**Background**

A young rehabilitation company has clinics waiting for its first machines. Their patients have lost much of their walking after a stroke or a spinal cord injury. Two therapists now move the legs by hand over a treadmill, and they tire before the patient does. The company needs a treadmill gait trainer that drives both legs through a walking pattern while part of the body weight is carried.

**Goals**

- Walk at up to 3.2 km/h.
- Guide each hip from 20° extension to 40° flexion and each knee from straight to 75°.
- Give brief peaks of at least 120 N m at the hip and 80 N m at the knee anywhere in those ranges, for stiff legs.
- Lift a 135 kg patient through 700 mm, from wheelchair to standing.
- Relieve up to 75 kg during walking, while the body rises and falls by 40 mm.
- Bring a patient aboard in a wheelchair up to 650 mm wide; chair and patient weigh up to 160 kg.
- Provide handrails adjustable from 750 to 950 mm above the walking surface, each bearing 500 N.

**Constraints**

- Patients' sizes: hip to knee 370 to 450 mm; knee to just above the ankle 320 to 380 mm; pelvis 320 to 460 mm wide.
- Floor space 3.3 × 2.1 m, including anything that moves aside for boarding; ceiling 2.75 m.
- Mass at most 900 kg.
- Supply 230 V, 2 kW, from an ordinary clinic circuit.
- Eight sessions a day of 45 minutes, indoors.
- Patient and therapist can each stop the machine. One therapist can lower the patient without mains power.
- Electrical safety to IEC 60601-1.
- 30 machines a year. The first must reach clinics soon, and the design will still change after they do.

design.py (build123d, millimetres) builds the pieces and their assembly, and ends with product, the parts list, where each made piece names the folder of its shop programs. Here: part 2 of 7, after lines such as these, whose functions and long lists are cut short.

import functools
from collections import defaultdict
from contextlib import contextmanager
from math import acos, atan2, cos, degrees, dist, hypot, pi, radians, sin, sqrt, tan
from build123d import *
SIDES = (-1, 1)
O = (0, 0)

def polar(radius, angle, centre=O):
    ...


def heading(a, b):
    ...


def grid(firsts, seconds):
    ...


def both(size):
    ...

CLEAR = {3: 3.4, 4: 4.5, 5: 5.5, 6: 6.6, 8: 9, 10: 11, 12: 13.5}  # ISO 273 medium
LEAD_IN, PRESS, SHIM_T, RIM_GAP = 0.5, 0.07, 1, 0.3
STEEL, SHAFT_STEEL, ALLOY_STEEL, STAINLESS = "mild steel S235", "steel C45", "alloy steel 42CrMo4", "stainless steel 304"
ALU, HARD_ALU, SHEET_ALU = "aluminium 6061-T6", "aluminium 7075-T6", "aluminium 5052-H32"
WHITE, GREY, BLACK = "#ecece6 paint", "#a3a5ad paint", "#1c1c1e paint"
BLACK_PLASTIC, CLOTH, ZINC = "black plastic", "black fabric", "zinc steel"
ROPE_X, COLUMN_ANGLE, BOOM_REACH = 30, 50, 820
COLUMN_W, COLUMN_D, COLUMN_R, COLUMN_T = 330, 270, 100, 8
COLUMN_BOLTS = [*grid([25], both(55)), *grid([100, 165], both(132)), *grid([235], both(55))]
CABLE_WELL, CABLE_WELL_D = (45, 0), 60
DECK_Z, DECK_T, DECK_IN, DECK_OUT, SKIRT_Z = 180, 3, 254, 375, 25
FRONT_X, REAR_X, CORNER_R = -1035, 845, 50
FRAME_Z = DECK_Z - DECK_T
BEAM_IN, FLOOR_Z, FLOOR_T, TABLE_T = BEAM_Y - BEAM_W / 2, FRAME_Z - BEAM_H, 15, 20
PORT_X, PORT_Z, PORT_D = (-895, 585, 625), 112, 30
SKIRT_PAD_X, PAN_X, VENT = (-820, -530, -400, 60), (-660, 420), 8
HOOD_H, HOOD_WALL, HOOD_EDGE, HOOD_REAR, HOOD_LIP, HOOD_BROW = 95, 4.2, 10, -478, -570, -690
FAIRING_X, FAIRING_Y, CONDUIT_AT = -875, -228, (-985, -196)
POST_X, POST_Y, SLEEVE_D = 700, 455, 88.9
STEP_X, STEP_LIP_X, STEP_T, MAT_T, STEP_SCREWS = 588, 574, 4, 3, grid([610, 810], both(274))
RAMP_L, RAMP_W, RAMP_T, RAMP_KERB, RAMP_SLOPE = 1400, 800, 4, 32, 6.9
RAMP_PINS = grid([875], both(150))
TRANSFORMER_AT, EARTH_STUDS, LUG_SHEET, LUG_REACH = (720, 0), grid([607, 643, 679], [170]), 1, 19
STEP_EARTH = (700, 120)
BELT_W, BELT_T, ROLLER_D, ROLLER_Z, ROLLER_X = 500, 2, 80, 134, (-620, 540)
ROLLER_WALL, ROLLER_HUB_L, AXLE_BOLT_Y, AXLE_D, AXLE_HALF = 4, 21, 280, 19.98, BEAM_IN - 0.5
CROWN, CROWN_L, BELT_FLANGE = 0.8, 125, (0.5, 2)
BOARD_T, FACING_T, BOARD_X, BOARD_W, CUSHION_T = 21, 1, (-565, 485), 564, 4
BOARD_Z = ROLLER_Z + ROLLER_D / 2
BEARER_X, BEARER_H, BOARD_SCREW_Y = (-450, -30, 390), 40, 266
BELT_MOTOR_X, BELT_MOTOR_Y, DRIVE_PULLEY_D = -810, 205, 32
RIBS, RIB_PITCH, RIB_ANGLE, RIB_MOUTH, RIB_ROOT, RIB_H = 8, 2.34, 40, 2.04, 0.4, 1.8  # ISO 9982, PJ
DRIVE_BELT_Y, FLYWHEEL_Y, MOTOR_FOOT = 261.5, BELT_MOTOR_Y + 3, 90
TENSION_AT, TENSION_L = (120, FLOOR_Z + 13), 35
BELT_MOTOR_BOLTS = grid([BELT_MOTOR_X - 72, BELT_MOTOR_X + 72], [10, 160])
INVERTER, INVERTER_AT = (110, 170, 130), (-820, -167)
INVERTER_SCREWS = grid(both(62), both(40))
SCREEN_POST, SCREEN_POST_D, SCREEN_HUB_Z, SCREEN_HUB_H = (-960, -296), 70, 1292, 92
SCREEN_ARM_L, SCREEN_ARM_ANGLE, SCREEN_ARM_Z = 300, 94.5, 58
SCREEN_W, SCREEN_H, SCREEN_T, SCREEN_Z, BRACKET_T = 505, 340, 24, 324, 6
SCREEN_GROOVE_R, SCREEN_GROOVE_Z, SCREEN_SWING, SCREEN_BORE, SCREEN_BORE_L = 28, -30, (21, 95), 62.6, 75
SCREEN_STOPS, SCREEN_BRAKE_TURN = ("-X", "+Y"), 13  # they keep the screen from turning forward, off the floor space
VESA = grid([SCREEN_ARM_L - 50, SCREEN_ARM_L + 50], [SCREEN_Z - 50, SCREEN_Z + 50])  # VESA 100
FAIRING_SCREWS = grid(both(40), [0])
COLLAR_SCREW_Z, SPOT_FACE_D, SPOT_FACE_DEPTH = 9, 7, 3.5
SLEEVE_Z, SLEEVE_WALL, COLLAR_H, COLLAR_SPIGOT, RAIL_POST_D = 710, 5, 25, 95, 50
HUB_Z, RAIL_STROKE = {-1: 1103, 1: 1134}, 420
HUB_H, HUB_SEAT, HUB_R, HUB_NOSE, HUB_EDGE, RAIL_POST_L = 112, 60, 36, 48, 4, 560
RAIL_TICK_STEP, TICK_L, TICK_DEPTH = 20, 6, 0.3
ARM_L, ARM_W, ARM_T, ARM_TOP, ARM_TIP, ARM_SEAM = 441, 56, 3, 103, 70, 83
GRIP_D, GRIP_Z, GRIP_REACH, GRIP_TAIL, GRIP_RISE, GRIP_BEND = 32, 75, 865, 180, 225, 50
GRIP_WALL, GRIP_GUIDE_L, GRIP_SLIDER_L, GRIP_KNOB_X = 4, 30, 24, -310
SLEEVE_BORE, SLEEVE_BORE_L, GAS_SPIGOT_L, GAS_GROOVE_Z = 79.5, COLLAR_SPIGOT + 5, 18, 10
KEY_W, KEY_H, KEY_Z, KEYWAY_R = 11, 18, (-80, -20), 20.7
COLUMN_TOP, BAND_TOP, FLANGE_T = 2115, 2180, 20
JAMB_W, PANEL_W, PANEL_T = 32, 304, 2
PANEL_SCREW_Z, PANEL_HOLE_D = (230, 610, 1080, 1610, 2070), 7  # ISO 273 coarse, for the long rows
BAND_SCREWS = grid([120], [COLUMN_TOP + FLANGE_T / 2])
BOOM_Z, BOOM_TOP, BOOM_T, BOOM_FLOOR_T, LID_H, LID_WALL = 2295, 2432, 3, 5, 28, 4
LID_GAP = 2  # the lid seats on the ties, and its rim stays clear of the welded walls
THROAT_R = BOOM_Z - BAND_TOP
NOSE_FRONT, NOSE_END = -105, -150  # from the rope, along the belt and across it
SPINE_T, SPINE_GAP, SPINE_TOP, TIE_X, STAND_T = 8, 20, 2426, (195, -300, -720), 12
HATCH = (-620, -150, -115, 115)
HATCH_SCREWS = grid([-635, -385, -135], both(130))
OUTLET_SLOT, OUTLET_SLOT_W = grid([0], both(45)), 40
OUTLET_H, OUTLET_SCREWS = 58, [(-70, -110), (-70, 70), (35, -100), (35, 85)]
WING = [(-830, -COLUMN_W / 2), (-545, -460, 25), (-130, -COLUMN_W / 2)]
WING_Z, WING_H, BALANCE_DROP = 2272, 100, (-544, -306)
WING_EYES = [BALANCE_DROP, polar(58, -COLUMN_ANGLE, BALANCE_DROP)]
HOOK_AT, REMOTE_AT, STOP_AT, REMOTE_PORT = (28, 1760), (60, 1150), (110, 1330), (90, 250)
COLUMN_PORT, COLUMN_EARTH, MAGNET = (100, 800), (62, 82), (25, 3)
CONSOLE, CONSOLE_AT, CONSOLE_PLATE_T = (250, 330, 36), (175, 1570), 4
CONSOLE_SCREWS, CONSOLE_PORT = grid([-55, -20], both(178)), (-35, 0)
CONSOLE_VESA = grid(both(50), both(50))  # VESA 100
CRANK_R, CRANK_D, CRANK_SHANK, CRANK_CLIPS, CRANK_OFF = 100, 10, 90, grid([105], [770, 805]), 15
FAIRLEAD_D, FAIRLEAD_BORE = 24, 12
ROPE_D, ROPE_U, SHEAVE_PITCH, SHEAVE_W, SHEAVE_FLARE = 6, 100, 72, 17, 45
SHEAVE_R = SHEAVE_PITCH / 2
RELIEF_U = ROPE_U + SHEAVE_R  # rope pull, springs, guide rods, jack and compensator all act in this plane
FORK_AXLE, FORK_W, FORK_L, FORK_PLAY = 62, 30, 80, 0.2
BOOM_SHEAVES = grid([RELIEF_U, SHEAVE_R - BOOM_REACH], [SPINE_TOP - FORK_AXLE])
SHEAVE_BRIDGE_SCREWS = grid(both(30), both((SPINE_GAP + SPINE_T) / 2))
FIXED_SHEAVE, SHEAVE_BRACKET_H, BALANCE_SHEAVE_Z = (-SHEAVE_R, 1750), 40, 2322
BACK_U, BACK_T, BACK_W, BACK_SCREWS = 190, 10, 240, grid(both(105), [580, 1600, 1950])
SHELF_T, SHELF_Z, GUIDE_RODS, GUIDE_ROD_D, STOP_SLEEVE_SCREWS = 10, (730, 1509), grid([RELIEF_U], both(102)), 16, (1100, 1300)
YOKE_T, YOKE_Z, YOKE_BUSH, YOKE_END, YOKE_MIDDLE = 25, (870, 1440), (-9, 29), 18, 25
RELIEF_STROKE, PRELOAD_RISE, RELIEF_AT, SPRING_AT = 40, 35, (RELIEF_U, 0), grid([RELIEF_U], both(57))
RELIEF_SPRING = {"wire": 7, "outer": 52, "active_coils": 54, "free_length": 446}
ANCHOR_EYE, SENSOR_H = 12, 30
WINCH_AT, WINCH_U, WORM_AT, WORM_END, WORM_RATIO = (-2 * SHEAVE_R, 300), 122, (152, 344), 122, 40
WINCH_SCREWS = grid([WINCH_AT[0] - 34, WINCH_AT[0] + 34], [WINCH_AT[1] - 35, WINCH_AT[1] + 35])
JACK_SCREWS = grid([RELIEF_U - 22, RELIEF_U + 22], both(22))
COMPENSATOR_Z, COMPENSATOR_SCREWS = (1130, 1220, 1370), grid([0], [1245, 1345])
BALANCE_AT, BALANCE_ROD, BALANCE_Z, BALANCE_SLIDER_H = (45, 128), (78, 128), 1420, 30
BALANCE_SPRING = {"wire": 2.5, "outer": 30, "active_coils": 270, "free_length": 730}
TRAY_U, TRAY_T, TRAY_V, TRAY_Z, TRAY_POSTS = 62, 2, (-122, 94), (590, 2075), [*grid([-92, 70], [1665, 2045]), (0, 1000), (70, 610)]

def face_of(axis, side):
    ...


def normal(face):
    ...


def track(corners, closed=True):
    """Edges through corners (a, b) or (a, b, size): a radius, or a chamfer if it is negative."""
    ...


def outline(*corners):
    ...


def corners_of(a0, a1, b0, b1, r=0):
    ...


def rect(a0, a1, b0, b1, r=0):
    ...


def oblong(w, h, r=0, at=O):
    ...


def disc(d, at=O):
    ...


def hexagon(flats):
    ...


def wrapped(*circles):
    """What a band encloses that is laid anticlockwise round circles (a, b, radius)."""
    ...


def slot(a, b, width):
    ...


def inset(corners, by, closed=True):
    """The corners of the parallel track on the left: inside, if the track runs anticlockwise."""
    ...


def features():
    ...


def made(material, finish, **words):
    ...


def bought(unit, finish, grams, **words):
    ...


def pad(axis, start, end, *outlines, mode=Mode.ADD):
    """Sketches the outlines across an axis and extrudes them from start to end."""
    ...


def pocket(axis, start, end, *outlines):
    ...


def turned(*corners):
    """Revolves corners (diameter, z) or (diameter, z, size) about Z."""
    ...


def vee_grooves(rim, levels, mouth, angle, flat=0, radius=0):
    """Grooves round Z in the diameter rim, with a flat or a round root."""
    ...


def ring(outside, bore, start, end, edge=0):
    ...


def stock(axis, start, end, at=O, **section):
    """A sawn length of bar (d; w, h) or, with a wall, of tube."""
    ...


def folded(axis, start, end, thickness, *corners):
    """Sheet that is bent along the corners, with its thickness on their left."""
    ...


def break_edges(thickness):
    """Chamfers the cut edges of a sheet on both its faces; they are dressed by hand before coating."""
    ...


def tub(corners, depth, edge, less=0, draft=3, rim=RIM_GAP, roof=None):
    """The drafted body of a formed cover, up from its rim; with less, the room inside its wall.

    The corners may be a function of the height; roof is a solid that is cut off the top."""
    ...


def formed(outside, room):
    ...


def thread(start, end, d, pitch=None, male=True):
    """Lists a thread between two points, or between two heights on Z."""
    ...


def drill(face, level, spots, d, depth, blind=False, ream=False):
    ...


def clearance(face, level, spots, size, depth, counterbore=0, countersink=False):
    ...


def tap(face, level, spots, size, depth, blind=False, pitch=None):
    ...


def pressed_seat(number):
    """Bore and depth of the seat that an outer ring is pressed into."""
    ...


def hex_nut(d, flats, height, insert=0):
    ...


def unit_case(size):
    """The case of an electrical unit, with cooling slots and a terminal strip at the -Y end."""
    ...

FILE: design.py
@made("PA12", WHITE)
def make_post_fairing():
    x, y, top = FAIRING_X - 1 - SCREEN_POST[0], FAIRING_Y - 1 - SCREEN_POST[1], DECK_Z + HOOD_H
    x0, y0 = FRONT_X - SCREEN_POST[0], -DECK_OUT - SCREEN_POST[1]
    plan = [(x0, y0, CORNER_R), (x, y0, 7), (x, y, 44), (x0, y, 7)]
    with BuildPart() as p:
        pad("Z", SKIRT_Z, top, outline(*plan))
        fillet(p.edges().group_by(Axis.Z)[-1], 6)
        pocket("Z", SKIRT_Z, top - HOOD_WALL, outline(*inset(plan, 3)))
        pocket("Z", SKIRT_Z, top, disc(SCREEN_POST_D + 1))
        pocket("Z", SKIRT_Z, DECK_Z, rect(x0 + 3, x, -20, y), rect(-20, x, y0 + 3, y))
        clearance("+Z", top, FAIRING_SCREWS, 4, HOOD_WALL, countersink=True)
    return p.part


@made(STEEL, WHITE)
def make_step():
    """Its lip closes the nip of the rear roller to under 8."""
    top, half = BOARD_Z + BELT_T - MAT_T - FLOOR_Z, BELT_W / 2
    hat = [(half + 35, STEP_T), (half, STEP_T, 5), (half, top, 9)]
    with BuildPart() as p:
        folded("X", STEP_LIP_X, REAR_X, STEP_T, *hat, *((-y, *rest) for y, *rest in hat[::-1]))
        pocket("Z", 0, top, *(rect(STEP_LIP_X, STEP_X, side * (half - 14), side * (half + 40)) for side in SIDES))
        pocket("Y", half - STEP_T, half, disc(PORT_D, (PORT_X[2], PORT_Z - FLOOR_Z)))
        pocket("Y", -half, STEP_T - half, *(slot((x, 32), (x, top - 32), VENT) for x in range(620, 821, 20)))
        break_edges(STEP_T)
        clearance("+Z", STEP_T, STEP_SCREWS, 6, STEP_T)
        tap("+Y", half, [(STEP_EARTH[0], STEP_EARTH[1] - FLOOR_Z)], 6, STEP_T)
    return p.part


def step_plate():
    top, half = BOARD_Z + BELT_T - MAT_T - FLOOR_Z - STEP_T, BELT_W / 2 - STEP_T - 0.5
    pad("X", 0, STEP_T, outline((-half, 1), (half, 1), (half, top, -7), (-half, top, -7)))
    return top


@made(STEEL, WHITE)
def make_step_bulkhead():
    """Keeps what the belt throws off away from the transformer."""
    with BuildPart() as p:
        step_plate()
    return p.part


@made(STEEL, WHITE)
def make_step_wall():
    """Carries the step, shuts in the transformer and lets its heat out."""
    with BuildPart() as p:
        top = step_plate()
        pocket("X", 0, STEP_T, *(slot((y, 32), (y, top - 32), VENT) for y in range(-200, 201, 40)))
    return p.part


@made("rubber", "black rubber")
def make_step_mat():
    with BuildPart() as p:
        pad("Z", -MAT_T, 0, rect(STEP_LIP_X + 8, REAR_X, *both(BELT_W / 2 - 4), 2))
    return p.part


@made(SHEET_ALU, WHITE)
def make_ramp():
    half = RAMP_W / 2
    with BuildPart() as p:
        folded("X", 0, RAMP_L, RAMP_T, (-half, RAMP_KERB), (-half, 0, 10), (half, 0, 10), (half, RAMP_KERB))
        break_edges(RAMP_T)
    return p.part


@made("rubber", "black rubber")
def make_ramp_mat():
    with BuildPart() as p:
        pad("Z", 0, MAT_T, rect(0, RAMP_L, *both(RAMP_W / 2 - 11), 2))
    return p.part


def ramp_head():
    """Where the underside of the ramp begins."""
    return REAR_X + 3, BOARD_Z + BELT_T - MAT_T - RAMP_T


@made(SHEET_ALU, WHITE)
def make_ramp_rib():
    high, slope = ramp_head()[1], tan(radians(RAMP_SLOPE))
    with BuildPart() as p:
        pad("Y", *both(3), outline(O, ((high - 6) / slope, 0), ((high - 6) / slope, 6), (0, high)))
        break_edges(6)
    return p.part


@made(SHEET_ALU, WHITE)
def make_ramp_hook_bar():
    """Drops over two screw heads on the rear floor."""
    with BuildPart() as p:
        pad("Z", 0, 8, rect(ramp_head()[0] + 2, 900, *both(217)))
        break_edges(8)
        drill("+Z", 8, RAMP_PINS, 14.5, 8)
    return p.part


@bought("mains inlet IEC 60320 C20 with two-pole switch, 10 A fuses and filter, 230 V", BLACK_PLASTIC, 190)
def make_mains_inlet():
    with BuildPart() as p:
        pad("Z", -55, 0, oblong(65, 35, 2))
        pad("Z", 0, 4, oblong(94, 44, 5))
        pad("Z", 4, 8, oblong(18, 26, 2, (19, 0)))
        pocket("Z", -16, 4, oblong(31, 23, 3, (-12, 0)))
        clearance("+Z", 4, grid(both(41), [0]), 3, 4)
    return p.part


@bought("crimped ring lug M6 for 2.5 mm2, protective earth", "copper", 2)
def make_earth_lug():
    with BuildPart() as p:
        pad("Z", 0, LUG_SHEET, wrapped((0, 0, 6), (0, 12, 2.5)))
        pad("Y", 9, LUG_REACH, disc(5, (0, 2.8)))
        pocket("Z", 0, LUG_SHEET, disc(6.4))
    return p.part


@bought("toothed lock washer DIN 6798 A 6.4", ZINC, 0.4)
def make_earth_lock_washer():
    with BuildPart() as p:
        ring(11, 6.4, 0, LUG_SHEET)
        pocket("Z", 0, LUG_SHEET, *(disc(1.6, polar(5.4, 30 * k)) for k in range(12)))
    return p.part


@bought("push-in rubber cable grommet for a 30 hole", "black rubber", 5, material="rubber")
def make_cable_grommet():
    with BuildPart() as p:
        turned((PORT_D - 5, -8), (PORT_D + 0.4, -8, -1), (PORT_D + 0.4, 0), (PORT_D + 6, 0), (PORT_D + 6, 3, 2), (PORT_D - 5, 3, 2))
    return p.part


@bought("toroidal isolating transformer 230 V 2300 VA with thermal fuse and inrush limiter", BLACK_PLASTIC, 16500)
def make_transformer():
    with BuildPart() as p:
        turned((9, 0), (210, 0, 20), (210, 95, 20), (70, 95, 10), (60, 68), (9, 68))
    return p.part


# ---------------------------------------------------------------- Treadmill


@made("plywood", "plywood")
def make_running_deck():
    with BuildPart() as p:
        pad("Z", -BOARD_T, 0, rect(*BOARD_X, *both(BOARD_W / 2), 12))
        clearance("+Z", 0, grid(BEARER_X, both(BOARD_SCREW_Y)), 6, BOARD_T, counterbore=7)
    return p.part


@made("phenolic laminate", BLACK_PLASTIC)
def make_deck_facing():
    """The waxed face that the belt slides on."""
    with BuildPart() as p:
        pad("Z", -FACING_T, 0, rect(*BOARD_X, *both(BELT_W / 2 + 8), 3))
    return p.part


@made("rubber", "black rubber")
def make_deck_cushion():
    with BuildPart() as p:
        pad("Z", 0, CUSHION_T, oblong(40, BOARD_W, 3))
        clearance("+Z", CUSHION_T, grid([0], both(BOARD_SCREW_Y)), 6, CUSHION_T)
    return p.part


def crown(side):
    """Radius and height of the taper at one end of a roller."""
    return [(ROLLER_D / 2, side * (BELT_W / 2 - CROWN_L)), ((ROLLER_D - CROWN) / 2, side * BELT_W / 2)]


@made(STEEL, ZINC)
def make_roller_tube():
    """Crowned, so that the belt runs to the middle."""
    with BuildPart() as p:
        stock("Z", *both(BELT_W / 2), d=ROLLER_D, wall=ROLLER_WALL)
        with BuildSketch(Plane.XZ) as tapers:
            add(outline(*crown(-1), (ROLLER_D / 2 + 1, -BELT_W / 2)))
            mirror(about=Plane.XZ)
        revolve(tapers.sketch, Axis.Z, mode=Mode.SUBTRACT)
    return p.part


def roller_hub(*rim):
    """Welded into the tube."""
    seat, width = pressed_seat(6204)
    spigot, end = ROLLER_D - 2 * ROLLER_WALL - 0.2, ROLLER_HUB_L
    turned((40, -14), (spigot, -14, -1), (spigot, 0), (ROLLER_D - CROWN, 0), *rim, (seat, end, -LEAD_IN), (seat, end - width), (40, end - width))


@made(STEEL, ZINC)
def make_roller_hub():
    with BuildPart() as p:
        roller_hub((ROLLER_D - CROWN, ROLLER_HUB_L, -LEAD_IN))
    return p.part


def rib_levels(middle):
    return [middle + RIB_PITCH * (k - (RIBS - 1) / 2) for k in range(RIBS)]


@made(STEEL, ZINC)
def make_drive_hub():
    """The pulley of the front roller; its flange keeps the two belts apart."""
    (near, far), flange = BELT_FLANGE, ROLLER_D + 2 * BELT_T
    with BuildPart() as p:
        roller_hub((flange, near), (flange, far), (ROLLER_D, far), (ROLLER_D, ROLLER_HUB_L))
        vee_grooves(ROLLER_D, rib_levels(DRIVE_BELT_Y - BELT_W / 2), RIB_MOUTH, RIB_ANGLE, flat=RIB_ROOT)
    return p.part


@made(SHAFT_STEEL, "steel")
def make_roller_axle():
    with BuildPart() as p:
        stock("Y", *both(AXLE_HALF), d=AXLE_D)
        tap("+X", 10, grid(both(AXLE_BOLT_Y), [0]), 8, 20)
    return p.part


@made(STEEL, WHITE)
def make_axle_cradle():
    """The axle lies in it, and the tension bolt draws it toward +X."""
    with BuildPart() as p:
        gap = [(20, 14, -1), (20, -10, 5), (-20, -10, 5), (-20, 14, -1)]
        pad("Y", *both(BEAM_IN - AXLE_BOLT_Y), outline((-32, -26), (34, -26), (34, 14), *gap, (-32, 14)))
        clearance("+X", 34, [O], 8, 14)
    return p.part


def endless_belt(axis, start, end, thickness, *wheels):
    with BuildPart() as p:
        pad(axis, start, end, wrapped(*((a, b, r + thickness) for a, b, r in wheels)))
        pocket(axis, start, end, wrapped(*wheels))
    return p.part


@bought("endless running belt 500 x 2560 inside, PVC on polyester", "black rubber", 3100, material="rubber")
def make_running_belt():
    """Drawn as the tension bolts stretch it."""
    return endless_belt("Y", *both(BELT_W / 2), BELT_T, *((x, 0, ROLLER_D / 2) for x in ROLLER_X))


@bought("ribbed drive belt 8 PJ 559", "black rubber", 40, material="rubber")
def make_drive_belt():
    x, r, half = ROLLER_X[0], ROLLER_D / 2, RIBS * RIB_PITCH / 2
    tip = RIB_MOUTH / 2 - RIB_H * tan(radians(RIB_ANGLE / 2))
    ribs = [[(r, y - RIB_MOUTH / 2), (r - RIB_H, y - tip), (r - RIB_H, y + tip), (r, y + RIB_MOUTH / 2)] for y in rib_levels(0)]
    with BuildPart() as p:
        with BuildSketch(Plane((x, 0, 0))) as section:
            add(-outline((r, -half), *sum(ribs, []), (r, half), (r + RIB_H, half), (r + RIB_H, -half)))
        sweep(section.sketch, Plane.XZ * wrapped((BELT_MOTOR_X, 0, DRIVE_PULLEY_D / 2), (x, 0, r)).outer_wire())
    return p.part


BELT_MOTOR = "treadmill motor, three-phase 230 V 1.1 kW 1400 rpm, with encoder"


@bought(BELT_MOTOR, "dark grey paint", 10500)
def make_belt_motor():
    foot = FLOOR_Z - ROLLER_Z
    bolts = [(x - BELT_MOTOR_X, y - BELT_MOTOR_Y) for x, y in BELT_MOTOR_BOLTS]
    with BuildPart() as p:
        pad("Y", -260, 0, disc(120))
        fillet(p.edges().filter_by(GeomType.CIRCLE), 10)
        pad("Y", -215, -25, rect(*both(MOTOR_FOOT), foot, foot + 6), rect(*both(35), foot, -40))
        pad("X", MOTOR_FOOT - 6, MOTOR_FOOT, oblong(30, 20, at=(TENSION_AT[0] - BELT_MOTOR_Y, TENSION_AT[1] - ROLLER_Z)))
        pocket("Y", -40, 0, disc(16.1))
        pocket("Y", -190.1, -39.9, disc(67))
        pocket("Z", foot, foot + 6, *(slot((x - 5, y), (x + 5, y), CLEAR[8]) for x, y in bolts))
    return p.part


@bought(BELT_MOTOR, "steel", 3800)
def make_belt_motor_rotor():
    with BuildPart() as p:
        pad("Z", -40, 62, disc(16))
        pad("Z", -190, -40, disc(66))
    return p.part


@made(STEEL, "blackened steel")
def make_flywheel():
    with BuildPart() as p:
        pulley = [(DRIVE_PULLEY_D, 38), (DRIVE_PULLEY_D, 66, -LEAD_IN), (16, 66, -LEAD_IN)]
        turned((16, 0, -LEAD_IN), (44, 0, -1), (44, 16), (140, 16, -1), (140, 38, -1), *pulley)
        vee_grooves(DRIVE_PULLEY_D, rib_levels(DRIVE_BELT_Y - FLYWHEEL_Y), RIB_MOUTH, RIB_ANGLE, flat=RIB_ROOT)
        tap("+Y", 22, [(0, 8)], 6, 15)
    return p.part


@bought("frequency inverter 230 V 1.5 kW with CAN and safe torque off", "dark grey plastic", 1500)
def make_inverter():
    with BuildPart() as p:
        unit_case(INVERTER)
        pad("Z", 0, 3, oblong(INVERTER[0] + 26, 96, 3))
        clearance("+Z", 3, INVERTER_SCREWS, 4, 3)
    return p.part


# ---------------------------------------------------------------- Screen


@made(STEEL, WHITE)
def make_screen_socket():
    high = DECK_T + HOOD_H - HOOD_WALL
    with BuildPart() as p:
        ring(90, SCREEN_POST_D + 0.6, 0, high, LEAD_IN)
        tap("+Z", high, FAIRING_SCREWS, 4, 10, blind=True)
        tap("+X", 45, grid([0], [30, 65]), 8, 10.5)
    return p.part


@made(STEEL, WHITE)
def make_screen_post():
    with BuildPart() as p:
        stock("Z", FRAME_Z - SCREEN_HUB_Z, 0, d=SCREEN_POST_D, wall=4)
        pocket("Z", -SCREEN_BORE_L, 0, disc(SCREEN_BORE))
        tap("-X", -SCREEN_POST_D / 2, [(0, SCREEN_GROOVE_Z)], 4, 5)
    return p.part


def foot_collar(bore, wide, spot_face=0):
    with BuildPart() as p:
        turned((bore + 0.8, 0, -LEAD_IN), (wide, 0), (wide, 5), (bore + 6, 30), (bore + 0.8, 30, -LEAD_IN))
        if spot_face:
            pocket("Y", wide / 2 - spot_face, wide / 2, disc(SPOT_FACE_D, (0, COLLAR_SCREW_Z)))
        tap("+Y", wide / 2 - spot_face, [(0, COLLAR_SCREW_Z)], 5, (wide - bore) / 2 - spot_face)
    return p.part


@made(ALU, "aluminium")
def make_screen_collar():
    """The hole for its set screw starts on a spot face in the cone."""
    return foot_collar(SCREEN_POST_D, 98, SPOT_FACE_DEPTH)


@made(STEEL, WHITE)
def make_screen_hub():
    """Turns in the post; a brake screw bears in its groove, between two stop screws."""
    spigot = SCREEN_BORE - 0.2
    with BuildPart() as p:
        root, low, high = 2 * SCREEN_GROOVE_R, SCREEN_GROOVE_Z - 2.4, SCREEN_GROOVE_Z + 2.4
        groove = [(spigot, low), (root, low), (root, high), (spigot, high)]
        turned((0, 20), (40, 20), (40, -70), (spigot, -70, -1), *groove, (spigot, 0), (76, 0, -1), (76, SCREEN_HUB_H, -3), (0, SCREEN_HUB_H))
        pocket("X", 34, 40, rect(*both(30), 20, SCREEN_HUB_H + 10))
        for face in SCREEN_STOPS:
            tap(face, SCREEN_GROOVE_R * sum(normal(face)), [(0, SCREEN_GROOVE_Z)], 4, 9)
    return p.part


@made(STEEL, WHITE)
def make_screen_arm():
    with BuildPart() as p:
        stock("X", 34, SCREEN_ARM_L - 20, (0, SCREEN_ARM_Z), w=30, h=60, wall=3, r=6)
    return p.part


@made(STEEL, WHITE)
def make_screen_knuckle():
    with BuildPart() as p:
        pad("Z", -64, 0, outline((-20, -22), (32, -22, 21), (32, 22, 21), (-20, 22)))
        tap("+Z", 0, grid([-8, 16], [0]), 6, 14, blind=True)
    return p.part


@made(STEEL, WHITE)
def make_screen_bracket():
    foot, back = SCREEN_ARM_Z + 32, SCREEN_T + BRACKET_T
    with BuildPart() as p:
        folded("X", SCREEN_ARM_L - 60, SCREEN_ARM_L + 60, BRACKET_T, (-18, foot), (back, foot, 13), (back, SCREEN_Z + 60))
        for side in SIDES:
            waist = [(28, foot), (61, foot), (61, SCREEN_Z - 62), (28, SCREEN_Z - 95)]
            pocket("Y", -18, back, outline(*((SCREEN_ARM_L + side * x, z) for x, z in waist)))
        clearance("+Y", back, VESA, 4, BRACKET_T)
        clearance("+Z", foot + BRACKET_T, grid([SCREEN_ARM_L - 8, SCREEN_ARM_L + 16], [0]), 6, BRACKET_T)
    return p.part


MONITOR = "22 inch monitor 230 V 25 W, VESA 100"


def display_area():
    return rect(SCREEN_ARM_L - SCREEN_W / 2 + 4, SCREEN_ARM_L + SCREEN_W / 2 - 4, SCREEN_Z - SCREEN_H / 2 + 42, SCREEN_Z + SCREEN_H / 2 - 4)


@bought(MONITOR, "#c9d0d8 plastic", 2000)
def make_monitor():
    with BuildPart() as p:
        pad("Y", 0, SCREEN_T, oblong(SCREEN_W, SCREEN_H, 6, (SCREEN_ARM_L, SCREEN_Z)))
        chamfer(p.edges().group_by(Axis.Y)[-1], 5)
        pocket("Y", 0, 4, display_area())
        tap("+Y", SCREEN_T, VESA, 4, 8)
    return p.part


@bought(MONITOR, "#23272e plastic", 1100)
def make_monitor_panel():
    with BuildPart() as p:
        pad("Y", 0, 4, display_area())
    return p.part


# ---------------------------------------------------------------- Handrails


@made(STEEL, WHITE)
def make_rail_sleeve():
    with BuildPart() as p:
        stock("Z", FLOOR_Z - SLEEVE_Z, 0, d=SLEEVE_D, wall=SLEEVE_WALL)
        pocket("Z", -SLEEVE_BORE_L, 0, disc(SLEEVE_BORE))
        clearance("+Y", SLEEVE_D / 2, grid([0], [-25, -70]), 5, SLEEVE_WALL + 1)
    return p.part


@made(ALU, "aluminium")
def make_sleeve_collar():
    return foot_collar(SLEEVE_D, 110)


@made(ALU, "aluminium")
def make_post_guide():
    spigot, bore = SLEEVE_BORE - 0.15, RAIL_POST_D + 0.2
    with BuildPart() as p:
        head = [(92, 0, -LEAD_IN), (92, COLLAR_H - 6), (76, COLLAR_H), (bore, COLLAR_H, -1)]
        turned((bore, -COLLAR_SPIGOT, -1), (spigot, -COLLAR_SPIGOT, -1), (spigot, 0), *head)
        pocket("X", -spigot / 2, -KEYWAY_R - 3, slot(*grid([0], KEY_Z), KEY_W + 0.1))
        tap("+Y", spigot / 2, grid([0], [-25, -70]), 5, 15)
    return p.part


@made("phosphor bronze", "bronze")
def make_rail_key():
    """Lies in a window of the guide, shut in by the sleeve; it keeps the rail from swinging, and ends its stroke."""
    with BuildPart() as p:
        pad("X", -KEYWAY_R - 0.2 - KEY_H, -KEYWAY_R - 0.2, slot(*grid([0], KEY_Z), KEY_W))
    return p.part


@made(STAINLESS, "stainless steel")
def make_rail_post():
    """The ticks in its keyway show the rail's height."""
    levels = range(-RAIL_STROKE, KEY_Z[1] - COLLAR_H, RAIL_TICK_STEP)
    ends = KEY_Z[0] - COLLAR_H - RAIL_STROKE, KEY_Z[1] - COLLAR_H + 1
    with BuildPart() as p:
        stock("Z", -RAIL_POST_L, HUB_SEAT, d=RAIL_POST_D, wall=6)
        pocket("X", -RAIL_POST_D / 2, -KEYWAY_R, slot(*grid([0], ends), KEY_W + 0.1))
        ticks = [outline((-KEYWAY_R, z - TICK_DEPTH), (TICK_DEPTH - KEYWAY_R, z), (-KEYWAY_R, z + TICK_DEPTH)) for z in levels]
        pad("Y", *both(TICK_L / 2), *ticks, mode=Mode.SUBTRACT)
        features()["scale"] = [[(TICK_DEPTH - KEYWAY_R, y, z) for y in both(TICK_L / 2)] for z in levels]
    return p.part


@made(STEEL, WHITE)
def make_rail_hub():
    nose = -HUB_NOSE, ARM_W / 2
    touch = heading(O, nose) - degrees(acos(HUB_R / hypot(*nose)))
    with BuildPart() as p:
        with BuildSketch():
            with BuildLine():
                ThreePointArc(polar(HUB_R, -touch), (HUB_R, 0), polar(HUB_R, touch))
                Polyline(polar(HUB_R, touch), nose, (nose[0], -nose[1]), polar(HUB_R, -touch))
            make_face()
        extrude(amount=HUB_H)
        fillet([edge for edge in p.edges().filter_by(Plane.XY) if edge.center().X > 1 - HUB_NOSE], HUB_EDGE)
        pocket("Z", 0, HUB_SEAT, disc(RAIL_POST_D + 0.2))
        pocket("Z", HUB_H - 6, HUB_H, disc(36))
        drill("-Z", HUB_SEAT, [O], 10.2, GAS_SPIGOT_L + 1, blind=True)
        tap("+Z", HUB_H - 6, [O], 10, 14, blind=True)
        drill("+Z", HUB_H - 24, [O], 6, 10)
        drill("+X", HUB_R, [(0, HUB_SEAT + GAS_GROOVE_Z)], 10, 14, blind=True)
        tap("+X", HUB_R - 14, [(0, HUB_SEAT + GAS_GROOVE_Z)], 6, 18)
    return p.part


@bought("release button M10 with push pin, for a locking gas spring", "dark grey plastic", 20)
def make_release_button():
    tip = HUB_SEAT + GAS_SPIGOT_L + 0.5 - (HUB_H - 6)
    with BuildPart() as p:
        turned((0, tip), (5, tip), (5, -10), (10, -10, -0.6), (10, 0), (34, 0), (34, 6, 1), (0, 6))
        thread(0, -10, 10)
    return p.part


@made(STEEL, WHITE)
def make_rail_arm():
    half = ARM_W / 2
    with BuildPart() as p:
        folded("X", -ARM_L, -HUB_NOSE, ARM_T, (half, ARM_SEAM), (half, ARM_TOP, 7), (-half, ARM_TOP, 7), (-half, 4))
        pocket("Y", *both(half), outline((-ARM_L, 4), (-HUB_NOSE, 4), (-ARM_L, ARM_TOP - ARM_TIP)))
        break_edges(ARM_T)
    return p.part


@made(STEEL, WHITE)
def make_rail_cheek():
    """The channel is too deep for the brake, so this side is welded on."""
    with BuildPart() as p:
        pad("Y", ARM_W / 2 - ARM_T, ARM_W / 2, outline((-HUB_NOSE, 4), (-HUB_NOSE, ARM_SEAM), (-ARM_L, ARM_SEAM), (-ARM_L, ARM_TOP - ARM_TIP)))
        break_edges(ARM_T)
    return p.part


def in_rail_arm(play):
    return rect(*both(ARM_W / 2 - ARM_T - play), -32, ARM_TOP - ARM_T - GRIP_Z - play, 4.5)


@made(STEEL, WHITE)
def make_grip_guide():
    with BuildPart() as p:
        pad("X", 0, GRIP_GUIDE_L, in_rail_arm(0.1))
        pocket("X", 0, GRIP_GUIDE_L, disc(GRIP_D + 0.7))
        tap("-Z", -32, [(GRIP_GUIDE_L / 2, 0)], 8, 17)
    return p.part


@made(STEEL, BLACK)
def make_grip():
    line = Plane.XZ * Wire(track([(-GRIP_TAIL, 0), (-GRIP_REACH, 0, GRIP_BEND), (-GRIP_REACH, GRIP_RISE)], closed=False))
    with BuildPart() as p:
        with BuildSketch(Plane.YZ.offset(-GRIP_TAIL)):
            Circle(GRIP_D / 2)
            Circle(GRIP_D / 2 - GRIP_WALL, mode=Mode.SUBTRACT)
        sweep(path=line)
        drill("-Z", -GRIP_D / 2, [(-GRIP_TAIL - GRIP_SLIDER_L / 2, 0)], 8.2, GRIP_WALL + 1)
    return p.part


@made(ALU, "aluminium")
def make_grip_slider():
    """Keeps the grip upright in the arm and ends its travel."""
    with BuildPart() as p:
        pad("X", -GRIP_SLIDER_L, 0, in_rail_arm(0.4))
        pocket("X", -GRIP_SLIDER_L, 0, disc(GRIP_D + 0.6))
        tap("-Z", -32, [(-GRIP_SLIDER_L / 2, 0)], 8, 17)
    return p.part


@bought("rubber tube plug 32", "black rubber", 9, material="rubber")
def make_grip_plug():
    shank = GRIP_D - 2 * GRIP_WALL + 0.8
    with BuildPart() as p:
        turned((0, -12), (shank, -12, -1), (shank, 0), (GRIP_D, 0), (GRIP_D, 5, 4), (0, 5))
    return p.part


GAS_SPRING = "self-locking gas spring actuator 28/10 with release valve, stroke 420, 180 N"


@bought(GAS_SPRING, BLACK, 800)
def make_gas_spring_tube():
    """Its plain spigot slips into the hub, and a set screw bears in the groove."""
    low, high = GAS_GROOVE_Z - 3.1, GAS_GROOVE_Z + 3.1
    with BuildPart() as p:
        spigot = [(10, 0), (10, low), (8, low), (8, high), (10, high), (10, GAS_SPIGOT_L, -1), (0, GAS_SPIGOT_L)]
        turned((10.1, -560), (28, -560, 2), (28, 0, 2), *spigot, (0, -20), (10.1, -20))
    return p.part


@bought(GAS_SPRING, "chrome", 420)
def make_gas_spring_rod():
    with BuildPart() as p:
        pad("Z", -12, 700, disc(10))
        thread(-12, 0, 10)
    return p.part


# ---------------------------------------------------------------- Column and boom


def column_track(front=(0, 0)):
    half = COLUMN_W / 2
    return [(front[0], -half), (COLUMN_D, -half, COLUMN_R), (COLUMN_D, half, COLUMN_R), (front[1], half)]


def from_rope(x, y):
    """A point that is measured from the rope along and across the belt, in the column's frame."""
    return polar(y, 90 - COLUMN_ANGLE, polar(x, -COLUMN_ANGLE, (-BOOM_REACH, 0)))


def nose_track():
    slant, half = radians(COLUMN_ANGLE), COLUMN_W / 2
    far = from_rope(NOSE_FRONT, (half + NOSE_FRONT * sin(slant)) / cos(slant))
    near = from_rope((half + NOSE_END * cos(slant)) / sin(slant), NOSE_END)
    return [(far[0] + 50, half), (*far, 22), (*from_rope(NOSE_FRONT, NOSE_END), 22), (*near, 22), (near[0] + 50, -half)]


def balance_heading():
    return heading(BALANCE_AT, BALANCE_DROP)


def balance_crossing(v):
    """Where the balance rope passes a wall of the boom."""
    return BALANCE_AT[0] + (v - BALANCE_AT[1]) / tan(radians(balance_heading())), BALANCE_SHEAVE_Z + SHEAVE_R


def from_console(spots):
    return [(CONSOLE_AT[0] + u, CONSOLE_AT[1] + z) for u, z in spots]


@made(STEEL, WHITE)
def make_column_shell():
    with BuildPart() as p:
        folded("Z", DECK_Z, COLUMN_TOP, COLUMN_T, *column_track())
        pocket("Y", -COLUMN_W / 2, 0, disc(PORT_D, COLUMN_PORT))
        pocket("Y", 0, COLUMN_W / 2, disc(PORT_D, REMOTE_PORT), disc(22.3, STOP_AT), disc(CRANK_D + 1, WORM_AT), disc(20, *from_console([CONSOLE_PORT])))
        break_edges(COLUMN_T)
        tap("-Y", -COLUMN_W / 2, [HOOK_AT], 4, COLUMN_T)
        tap("+Y", COLUMN_W / 2, CRANK_CLIPS, 4, COLUMN_T)
        tap("+Y", COLUMN_W / 2, from_console(CONSOLE_SCREWS), 5, COLUMN_T)
    return p.part


@made(STEEL, WHITE)
def make_column_jamb():
    with BuildPart() as p:
        stock("Z", DECK_Z, BAND_TOP, (COLUMN_T / 2, 0), w=COLUMN_T, h=JAMB_W)
        tap("-X", 0, grid([0], PANEL_SCREW_Z), 6, COLUMN_T)
    return p.part


def column_flange():
    pad("Z", 0, FLANGE_T, outline(*inset(column_track(), COLUMN_T)))


def rope_window():
    pocket("Z", 0, FLANGE_T, rect(60, 200, -90, 70, 20), disc(20, BALANCE_AT))


@made(STEEL, WHITE)
def make_column_foot():
    with BuildPart() as p:
        column_flange()
        pocket("Z", 0, FLANGE_T, slot(O, CABLE_WELL, CABLE_WELL_D))
        clearance("+Z", FLANGE_T, COLUMN_BOLTS, 12, FLANGE_T)
        tap("+Z", FLANGE_T, [BALANCE_AT], 10, FLANGE_T)
        tap("+Z", FLANGE_T, [COLUMN_EARTH], 6, FLANGE_T)
        drill("+Z", FLANGE_T, [BALANCE_ROD], 10.5, FLANGE_T)
    return p.part

@made(STEEL, WHITE)
def make_column_head():
    with BuildPart() as p:
        column_flange()
        rope_window()
        tap("+Z", FLANGE_T, COLUMN_BOLTS, 12, FLANGE_T)
        drill("+Z", FLANGE_T, [BALANCE_ROD], 10.5, FLANGE_T)
    return p.part


@made(STEEL, WHITE)
def make_boom_foot():
    with BuildPart() as p:
        pad("Z", 0, FLANGE_T, outline(*inset(column_track((COLUMN_T + 1,) * 2), PANEL_T, closed=False)))
        rope_window()
        clearance("+Z", FLANGE_T, COLUMN_BOLTS, 12, FLANGE_T)
        for side in SIDES:
            tap(face_of("Y", side), side * (COLUMN_W / 2 - PANEL_T), [(u, z - COLUMN_TOP) for u, z in BAND_SCREWS], 4, 10, blind=True)
    return p.part


@made(STEEL, WHITE)
def make_column_rung():
    with BuildPart() as p:
        pad("Z", *both(10), outline(*inset(column_track(), COLUMN_T)))
        pocket("Z", *both(10), rect(0, BACK_U + BACK_T, *both(COLUMN_W)))
        tap("-X", BACK_U + BACK_T, grid(both(BACK_SCREWS[-1][0]), [0]), 8, 16, blind=True)
    return p.part


@made(STEEL, GREY)
def make_service_panel():
    with BuildPart() as p:
        pad("X", -PANEL_T, 0, rect(*both(PANEL_W / 2), DECK_Z + 8, BAND_TOP - 1, 3))
        break_edges(PANEL_T)
        drill("-X", -PANEL_T, grid(both(jamb_y()), PANEL_SCREW_Z), PANEL_HOLE_D, PANEL_T)
    return p.part


def jamb_y():
    return COLUMN_W / 2 - COLUMN_T - JAMB_W / 2


@made(STEEL, GREY)
def make_column_band():
    """Covers the bolted joint of column and boom."""
    with BuildPart() as p:
        folded("Z", COLUMN_TOP, BAND_TOP - 1, PANEL_T, *column_track())
        break_edges(PANEL_T)
        for side in SIDES:
            clearance(face_of("Y", side), side * COLUMN_W / 2, BAND_SCREWS, 4, PANEL_T)
    return p.part


def boom_spine(side):
    """The sheaves' forks are built on the bench, and drop into its notches from above."""
    foot, floor, tip = COLUMN_TOP + FLANGE_T, BOOM_Z + BOOM_FLOOR_T, -BOOM_REACH - 50
    notches = [oblong(FORK_W + 1, 2 * (FORK_L + 4), 4, (u, SPINE_TOP)) for u, _ in BOOM_SHEAVES]
    with BuildPart() as p:
        pad("Y", *both(SPINE_T / 2), outline((14, foot), (245, foot), (245, SPINE_TOP, 40), (tip, SPINE_TOP, 20), (tip, floor), (14, floor, THROAT_R)))
        pocket("Y", *both(SPINE_T / 2), oblong(60, 16, 7, balance_crossing(side * (SPINE_GAP + SPINE_T) / 2)), *notches)
        tap("+Z", SPINE_TOP, [(u + along, 0) for u, _ in BOOM_SHEAVES for along, v in SHEAVE_BRIDGE_SCREWS if v > 0], 5, 11, blind=True)
    return p.part


@made(STEEL, WHITE)
def make_near_spine():
    return boom_spine(-1)


@made(STEEL, WHITE)
def make_far_spine():
    return boom_spine(1)


@made(STEEL, ZINC)
def make_sheave_bridge():
    """Lies across both spines, with a fork under it."""
    with BuildPart() as p:
        pad("Z", 0, SPINE_T, oblong(76, 44, 4))
        clearance("+Z", SPINE_T, [O], 10, SPINE_T)
        clearance("+Z", SPINE_T, SHEAVE_BRIDGE_SCREWS, 5, SPINE_T)
    return p.part


@made(STEEL, WHITE)
def make_boom_shell():
    nose = nose_track()
    with BuildPart() as p:
        folded("Z", BAND_TOP, BOOM_TOP, BOOM_T, *column_track((nose[-1][0], nose[0][0])))
        pocket("Y", *both(COLUMN_W), outline((-1100, BAND_TOP - 10), (0, BAND_TOP - 10), (0, BOOM_Z, THROAT_R), (-1100, BOOM_Z)))
        pocket("Y", -COLUMN_W, 0, oblong(50, 20, 8, balance_crossing(-COLUMN_W / 2)))
        break_edges(BOOM_T)
    return p.part


@made(STEEL, WHITE)
def make_boom_nose():
    with BuildPart() as p:
        folded("Z", BOOM_Z, BOOM_TOP, BOOM_T, *nose_track())
        break_edges(BOOM_T)
    return p.part


@made(STEEL, WHITE)
def make_boom_throat():
    with BuildPart() as p:
        folded("Y", *both(COLUMN_W / 2 - BOOM_T), BOOM_T, (-THROAT_R - 5, BOOM_Z), (0, BOOM_Z, THROAT_R - 5), (0, BAND_TOP + 1))
    return p.part


@made(STEEL, WHITE)
def make_boom_floor():
    half, root = COLUMN_W / 2 - BOOM_T, -THROAT_R - 5
    with BuildPart() as p:
        pad("Z", 0, BOOM_FLOOR_T, outline((root, -half), (root, half), *inset(nose_track(), BOOM_T, closed=False)[1:-1]))
        pocket("Z", 0, BOOM_FLOOR_T, rect(*HATCH, 15))
        tap("-Z", 0, [from_rope(0, 0)], FAIRLEAD_D, BOOM_FLOOR_T, pitch=1)
        tap("-Z", 0, HATCH_SCREWS + [from_rope(*at) for at in OUTLET_SCREWS], 5, BOOM_FLOOR_T)
    return p.part


@made(STEEL, GREY)
def make_boom_hatch():
    with BuildPart() as p:
        pad("Z", -PANEL_T, 0, outline(*inset(corners_of(*HATCH), -28)))
        break_edges(PANEL_T)
        clearance("-Z", -PANEL_T, HATCH_SCREWS, 5, PANEL_T)
    return p.part


@made(STEEL, WHITE)
def make_boom_tie():
    with BuildPart() as p:
        stock("Y", *both(110), (0, 15), w=30, h=30, wall=5, r=7)
        tap("+Z", 30, grid([0], both(90)), 5, 5)
    return p.part


@made("ABS", "#ecece6 plastic")
def make_boom_lid():
    plan = [*column_track()[1:3], *nose_track()[1:-1]]
    with BuildPart() as p:
        formed(tub(plan, LID_H, 18, rim=LID_GAP), tub(plan, LID_H, 18, LID_WALL, rim=LID_GAP))
        clearance("+Z", LID_H, grid(TIE_X, both(90)), 5, LID_WALL)
    return p.part


@made("PA12", WHITE)
def make_rope_outlet():
    plan = corners_of(NOSE_FRONT + 2, 58, NOSE_END + 2, 110, 20)
    with BuildPart() as p:
        add(tub(plan, OUTLET_H, 6, draft=8, rim=0).mirror(Plane.XY))
        add(tub(plan, OUTLET_H, 6, 3, draft=8, rim=0).mirror(Plane.XY), mode=Mode.SUBTRACT)
        pad("Z", 1 - OUTLET_H, 0, *(disc(16, at) for at in OUTLET_SCREWS))
        pocket("Z", -OUTLET_H, 0, slot(*OUTLET_SLOT, OUTLET_SLOT_W))
        clearance("-Z", -OUTLET_H, OUTLET_SCREWS, 5, OUTLET_H, counterbore=OUTLET_H - 6)
    return p.part


@made("PA12", BLACK_PLASTIC)
def make_outlet_liner():
    """Gives the swinging rope a round edge."""
    with BuildPart() as p:
        pad("Z", -6, 0, slot(*OUTLET_SLOT, OUTLET_SLOT_W - 0.4))
        pad("Z", 0, 2, slot(*OUTLET_SLOT, OUTLET_SLOT_W + 8))
        pocket("Z", -6, 2, slot(*OUTLET_SLOT, OUTLET_SLOT_W - 8))
        fillet(p.faces().sort_by(Axis.Z)[-1].inner_wires()[0].edges(), 4)
    return p.part


def wing_plate():
    pad("Z", 0, BOOM_T, outline(*WING))
    break_edges(BOOM_T)


@made(STEEL, WHITE)
def make_wing_floor():
    with BuildPart() as p:
        wing_plate()
        tap("-Z", 0, WING_EYES, FAIRLEAD_D, BOOM_T, pitch=1)
    return p.part


@bought("screw-in rope fairlead M24x1, flared, hard anodised and polished", "black aluminium", 45, material="aluminium")
def make_fairlead():
    with BuildPart() as p:
        throat = [(FAIRLEAD_BORE, 9, 11), (FAIRLEAD_BORE, -BOOM_FLOOR_T, 2.5)]
        turned((FAIRLEAD_D, -BOOM_FLOOR_T), (FAIRLEAD_D, 0), (40, 0), (40, 9, 2.5), *throat)
        thread(0, -BOOM_FLOOR_T, FAIRLEAD_D, 1)
    return p.part


def wing_stand():
    return polar(-SHEAVE_R, balance_heading(), polar(-(SPINE_GAP + STAND_T) / 2, balance_heading() + 90, BALANCE_DROP))


def wing_lid_screws():
    return [polar(along, balance_heading(), wing_stand()) for along in both(10)]


@made(STEEL, WHITE)
def make_wing_lid():
    with BuildPart() as p:
        wing_plate()
        clearance("+Z", BOOM_T, wing_lid_screws(), 5, BOOM_T)
    return p.part


@made(STEEL, WHITE)
def make_wing_wall():
    ends = [polar(4.5, heading(end, WING[1]), end) for end in (WING[0], WING[2])]
    with BuildPart() as p:
        folded("Z", BOOM_T, WING_H - BOOM_T, BOOM_T, ends[0], WING[1], ends[1])
    return p.part


def sheave_stand(foot, top):
    pad("Y", -SPINE_GAP / 2 - STAND_T, -SPINE_GAP / 2, rect(*both(20), foot - BALANCE_SHEAVE_Z, top - BALANCE_SHEAVE_Z))
    tap("+Y", -SPINE_GAP / 2, [O], 10, STAND_T)


@made(STEEL, WHITE)
def make_wing_sheave_stand():
    top = WING_Z + WING_H - BOOM_T
    with BuildPart() as p:
        sheave_stand(WING_Z + BOOM_T, top)
        tap("+Z", top - BALANCE_SHEAVE_Z, grid(both(10), [-(SPINE_GAP + STAND_T) / 2]), 5, 10, blind=True)
    return p.part


@made(STEEL, WHITE)
def make_boom_sheave_stand():
    with BuildPart() as p:
        sheave_stand(COLUMN_TOP + FLANGE_T, BALANCE_SHEAVE_Z + 22)
    return p.part


@bought("screw hook M4", "chrome", 6, material="steel")
def make_screw_hook():
    with BuildPart() as p:
        with BuildSketch(Plane.XY.offset(-8)):
            Circle(2)
        sweep(path=Plane.YZ * Wire(track([(0, -8), (0, 26, 7), (16, 32)], closed=False)))
        thread(0, -8, 4)
    return p.part


@bought("hand control with lift keys and stop key, 24 V", "dark grey plastic", 180)
def make_hand_control():
    with BuildPart() as p:
        pad("Z", 0, 26, oblong(58, 150, 16))
        fillet(p.edges().group_by(Axis.Z)[-1], 6)
        pad("Z", 26, 30, disc(30, (0, 42)), disc(18, (0, 0)), disc(18, (0, -32)))
        pocket("Z", 0, MAGNET[1], disc(MAGNET[0] + 0.1))
    return p.part


TOUCH_PANEL = "15 inch medical touch panel 24 V 20 W, VESA 100"


def touch_area():
    return oblong(CONSOLE[0] - 22, CONSOLE[1] - 26)


@bought(TOUCH_PANEL, "#ecece6 plastic", 2200)
def make_console():
    """The therapist sets belt speed, joint ranges, guidance force and relief on it."""
    with BuildPart() as p:
        pad("Z", 0, CONSOLE[2], oblong(*CONSOLE[:2], 12))
        fillet(p.edges().group_by(Axis.Z)[-1], 4)
        pocket("Z", CONSOLE[2] - 3, CONSOLE[2], touch_area())
        tap("-Z", 0, CONSOLE_VESA, 4, 10)
    return p.part


@bought(TOUCH_PANEL, "#23272e plastic", 600)
def make_console_glass():
    with BuildPart() as p:
        pad("Z", CONSOLE[2] - 3, CONSOLE[2], touch_area())
    return p.part


@made(SHEET_ALU, WHITE)
def make_console_plate():
    with BuildPart() as p:
        pad("Z", 0, CONSOLE_PLATE_T, oblong(136, CONSOLE[1] + 50, 8))
        pocket("Z", 0, CONSOLE_PLATE_T, disc(20, CONSOLE_PORT))
        break_edges(CONSOLE_PLATE_T)
        clearance("+Z", CONSOLE_PLATE_T, CONSOLE_SCREWS, 5, CONSOLE_PLATE_T)
        clearance("-Z", 0, CONSOLE_VESA, 4, CONSOLE_PLATE_T, countersink=True)
    return p.part


@bought("hand crank 100 with hexagon 8 and revolving grip", "#c0281e paint", 210, material="steel")
def make_lowering_crank():
    """Pushed through the column's wall into the worm, it lowers the patient without power."""
    with BuildPart() as p:
        with BuildSketch(Plane.XY.offset(12)):
            Circle(CRANK_D / 2)
        sweep(path=Plane.XZ * Wire(track([(0, 12), (0, CRANK_SHANK, 12), (CRANK_R, CRANK_SHANK, 12), (CRANK_R, CRANK_SHANK + 18)], closed=False)))
        pad("Z", 0, 12, hexagon(8))
        pad("Z", CRANK_SHANK + 18, CRANK_SHANK + 95, disc(22, (CRANK_R, 0)))
        fillet(p.edges().group_by(Axis.Z)[-1], 6)
    return p.part


@bought("tool clip 10, polyamide", BLACK_PLASTIC, 3, material="PA6", flexible=True)
def make_crank_clip():
    with BuildPart() as p:
        pad("Y", *both(7), rect(*both(CRANK_D / 2 + 1), 0, CRANK_OFF + 5))
        pocket("Y", *both(7), disc(CRANK_D, (0, CRANK_OFF)), rect(*both(CRANK_D / 2 - 0.5), 2, CRANK_OFF + 5))
        clearance("+Z", 2, [O], 4, 2)
    return p.part


@bought("boxed mushroom stop button, two opening contacts, 24 V 3 A", "#c0281e plastic", 90)
def make_patient_stop():
    with BuildPart() as p:
        pad("Z", 0, 30, oblong(60, 42, 6))
        turned((0, 30), (20, 30), (20, 36), (40, 36, 1), (40, 48, 8), (0, 48))
        pocket("Z", 0, MAGNET[1], disc(MAGNET[0] + 0.1))
    return p.part


@bought("neodymium magnet 25 x 3", "nickel", 11)
def make_magnet():
    with BuildPart() as p:
        pad("Z", 0, MAGNET[1], disc(MAGNET[0]))
    return p.part


@bought("emergency stop button 22 mm, two opening contacts, 24 V 3 A", "#c0281e plastic", 45)
def make_stop_button():
    with BuildPart() as p:
        turned((0, -35), (19, -35), (19, -15), (22, -15), (22, 0), (30, 0), (30, 10), (20, 10), (20, 16), (40, 16, 1), (40, 28, 8), (0, 28))
        thread(0, -15, 22, 1.5)
    return p.part


@bought("panel nut M22x1.5", "nickel", 7)
def make_stop_button_nut():
    thread(0, 5, 22, 1.5, male=False)
    return hex_nut(22, 27, 5)


# ---------------------------------------------------------------- Lift and weight relief


@made(ALU, "aluminium")
def make_sheave():
    seat, width = pressed_seat(4201)
    half, rim, root = SHEAVE_W / 2, SHEAVE_PITCH + 10, 0.54 * ROPE_D
    flare = radians(SHEAVE_FLARE / 2)
    mouth = 2 * root / cos(flare) + (rim - SHEAVE_PITCH + ROPE_D - 2 * root) * tan(flare)
    with BuildPart() as p:
        bore = [(seat, half, -LEAD_IN), (seat, -width / 2), (27, -width / 2), (27, -half)]
        turned((rim, -half, -LEAD_IN), (rim, half, -LEAD_IN), *bore)
        vee_grooves(rim, [0], mouth, SHEAVE_FLARE, radius=root)
    return p.part


@made(STAINLESS, "stainless steel")
def make_sheave_spacer():
    with BuildPart() as p:
        pad("Z", 0, 3, disc(18))
        pocket("Z", 0, 3, disc(12.3))
    return p.part


def shoulder_screw(d, size, length, threaded):
    with BuildPart() as p:
        turned((0, -length - threaded), (size, -length - threaded, -0.6), (size, -length), (d, -length), (d, 0), (d + 5, 0), (d + 5, 0.7 * d, -0.6), (0, 0.7 * d))
        pocket("Z", 0.3 * d, d, hexagon(d / 2))
        thread(-length, -length - threaded, size)
    return p.part


@bought("shoulder screw 12 x 28, M10", "blackened steel", 45)
def make_sheave_axle():
    return shoulder_screw(11.97, 10, SPINE_T + SPINE_GAP, 11)


@bought("shoulder screw 12 x 20, M10", "blackened steel", 38)
def make_sheave_stud():
    return shoulder_screw(11.97, 10, SPINE_GAP, 11)


@made(STEEL, GREY)
def make_relief_backplate():
    with BuildPart() as p:
        pad("X", BACK_U, BACK_U + BACK_T, rect(*both(BACK_W / 2), 225, 2075, 6))
        clearance("-X", BACK_U, BACK_SCREWS + WINCH_SCREWS + COMPENSATOR_SCREWS, 8, BACK_T)
        clearance("-X", BACK_U, TRAY_POSTS, 6, BACK_T)
    return p.part


@made(STEEL, GREY)
def make_lower_shelf():
    with BuildPart() as p:
        half = [(BACK_U, BACK_W / 2), (RELIEF_U - YOKE_END, BACK_W / 2, 8), (RELIEF_U - YOKE_END, 60, 8), (RELIEF_U - 36, 36, 8)]
        pad("Z", -SHELF_T, 0, outline(*half, *((u, -v, *r) for u, v, *r in half[::-1])))
        pocket("Z", -SHELF_T, 0, disc(34, RELIEF_AT))
        clearance("+Z", 0, GUIDE_RODS, 8, SHELF_T)
        clearance("+Z", 0, JACK_SCREWS, 6, SHELF_T, countersink=True)
    return p.part


@made(STEEL, GREY)
def make_upper_shelf():
    """The moving sheave rises through its notch."""
    with BuildPart() as p:
        half = [(BACK_U, BACK_W / 2), (RELIEF_U - YOKE_END, BACK_W / 2, 8), (RELIEF_U - YOKE_END, 30, 8), (BACK_U - 10, 30, 8)]
        pad("Z", 0, SHELF_T, outline(*half, *((u, -v, *r) for u, v, *r in half[::-1])))
        clearance("+Z", SHELF_T, GUIDE_RODS, 8, SHELF_T)
    return p.part


@made(STEEL, GREY)
def make_sheave_bracket():
    """The fork of the fixed sheave hangs under it."""
    with BuildPart() as p:
        stock("X", ROPE_U - 18, BACK_U, (0, SHEAVE_BRACKET_H / 2), w=30, h=SHEAVE_BRACKET_H)
        clearance("+Z", SHEAVE_BRACKET_H, [(ROPE_U, 0)], 10, SHEAVE_BRACKET_H)
    return p.part


@made("hardened shaft steel", "chrome")
def make_relief_guide_rod():
    with BuildPart() as p:
        stock("Z", *SHELF_Z, d=GUIDE_ROD_D)
        for side, level in zip(SIDES, SHELF_Z):
            tap(face_of("Z", side), level, [O], 8, 14, blind=True)
    return p.part


def stop_sleeve_ends():
    return YOKE_Z[0] + YOKE_BUSH[1] + PRELOAD_RISE, YOKE_Z[1] + YOKE_BUSH[0] - RELIEF_STROKE


@made(ALU, "aluminium")
def make_stop_sleeve():
    with BuildPart() as p:
        stock("Z", *stop_sleeve_ends(), d=26.9, wall=5.3)
        tap("-X", -13.45, grid([0], STOP_SLEEVE_SCREWS), 5, 6)
    return p.part


def spring_yoke():
    pad("Z", 0, YOKE_T, *(wrapped((*RELIEF_AT, YOKE_MIDDLE), (*at, YOKE_END)) for at in GUIDE_RODS))
    drill("+Z", YOKE_T, GUIDE_RODS, 22, YOKE_T, ream=True)
    tap("+Z", YOKE_T, SPRING_AT, 10, YOKE_T)


@made(STEEL, ZINC)
def make_upper_spring_plate():
    with BuildPart() as p:
        spring_yoke()
        tap("+Z", YOKE_T, [RELIEF_AT], 10, YOKE_T)
    return p.part


@made(STEEL, ZINC)
def make_lower_spring_plate():
    with BuildPart() as p:
        spring_yoke()
        tap("+Z", YOKE_T, [RELIEF_AT], 24, YOKE_T, pitch=1.5)
    return p.part


@made("phosphor bronze", "bronze")
def make_spring_plate_bush():
    with BuildPart() as p:
        ring(22 + PRESS, GUIDE_ROD_D + 0.1, *YOKE_BUSH, LEAD_IN)
    return p.part


def inside_of(spring):
    return spring["outer"] - 2 * spring["wire"]


@made(SHAFT_STEEL, ZINC)
def make_spring_anchor():
    """A spring's loop, or the balance rope, hangs in its eye."""
    top = ANCHOR_EYE + 11
    with BuildPart() as p:
        turned((0, -14), (10, -14, -1), (10, -3), (7.7, -3), (7.7, 0), (18, 0, -LEAD_IN), (18, top, -2), (0, top))
        thread(-14, -3, 10)
        drill("+X", 9, [(0, ANCHOR_EYE + 1)], 10, 18)
    return p.part


def relief_spring_length():
    return YOKE_Z[1] - YOKE_Z[0] - YOKE_T - 2 * ANCHOR_EYE


def balance_spring_length():
    return BALANCE_Z - DECK_Z - FLANGE_T - 2 * ANCHOR_EYE


@made("spring steel", ZINC)
def make_relief_spring():
    with BuildPart() as p:
        ring(RELIEF_SPRING["outer"], inside_of(RELIEF_SPRING), 0, relief_spring_length())
    return p.part


@made("spring steel", ZINC)
def make_balance_spring():
    """Keeps the second rope taut and trims the gas spring, which bears the orthosis."""
    with BuildPart() as p:
        ring(BALANCE_SPRING["outer"], inside_of(BALANCE_SPRING), 0, balance_spring_length())
    return p.part


@made("hardened shaft steel", "chrome")
def make_balance_rod():
    with BuildPart() as p:
        stock("Z", DECK_Z, COLUMN_TOP, d=10)
    return p.part


@made(ALU, "aluminium")
def make_balance_slider():
    """Joins the spring to the rope; its back runs on the column's wall."""
    rod = dist(BALANCE_AT, BALANCE_ROD)
    with BuildPart() as p:
        pad("Z", 0, BALANCE_SLIDER_H, rect(-14, rod + 11, -14, COLUMN_W / 2 - COLUMN_T - BALANCE_AT[1] - 0.6, 3))
        drill("+Z", BALANCE_SLIDER_H, [(rod, 0)], 10.2, BALANCE_SLIDER_H)
        tap("+Z", BALANCE_SLIDER_H, [O], 10, BALANCE_SLIDER_H)
    return p.part


@bought("tension load cell 10 kN, breaking load 30 kN, M10 studs, 10 V", "stainless steel", 210)
def make_relief_sensor():
    with BuildPart() as p:
        turned((0, -12), (10, -12, -0.6), (10, 0), (38, 0, -2), (38, SENSOR_H, -2), (10, SENSOR_H), (10, SENSOR_H + 14, -0.6), (0, SENSOR_H + 14))
        thread(0, -12, 10)
        thread(SENSOR_H, SENSOR_H + 14, 10)
    return p.part


@made(ALU, "aluminium")
def make_sheave_fork():
    tapped, reamed, outer = SPINE_GAP / 2, -SPINE_GAP / 2 - FORK_PLAY, SPINE_GAP / 2 + SPINE_T
    gap = [(tapped, FORK_L), (tapped, 16, 7), (reamed, 16, 7), (reamed, FORK_L)]
    with BuildPart() as p:
        pad("Y", *both(FORK_W / 2), outline((-outer, 0), (outer, 0), (outer, FORK_L), *gap, (-outer, FORK_L)))
        tap("-Z", 0, [O], 10, 18)
        tap("+X", outer, [(0, FORK_AXLE)], 10, SPINE_T)
        drill("-X", -outer, [(0, FORK_AXLE)], 12, SPINE_T, ream=True)
    return p.part


WINCH = "winch motor 48 V 200 W with self-locking worm gearbox 80:1, 60 N m, brake, encoder, limit switches and hand-crank socket"
JACK = "lead screw jack Tr16x4 with 48 V 60 W gear motor and encoder, 2.5 kN"
COMPENSATOR = "servo linear actuator 48 V 150 W, stroke 80, 600 N"
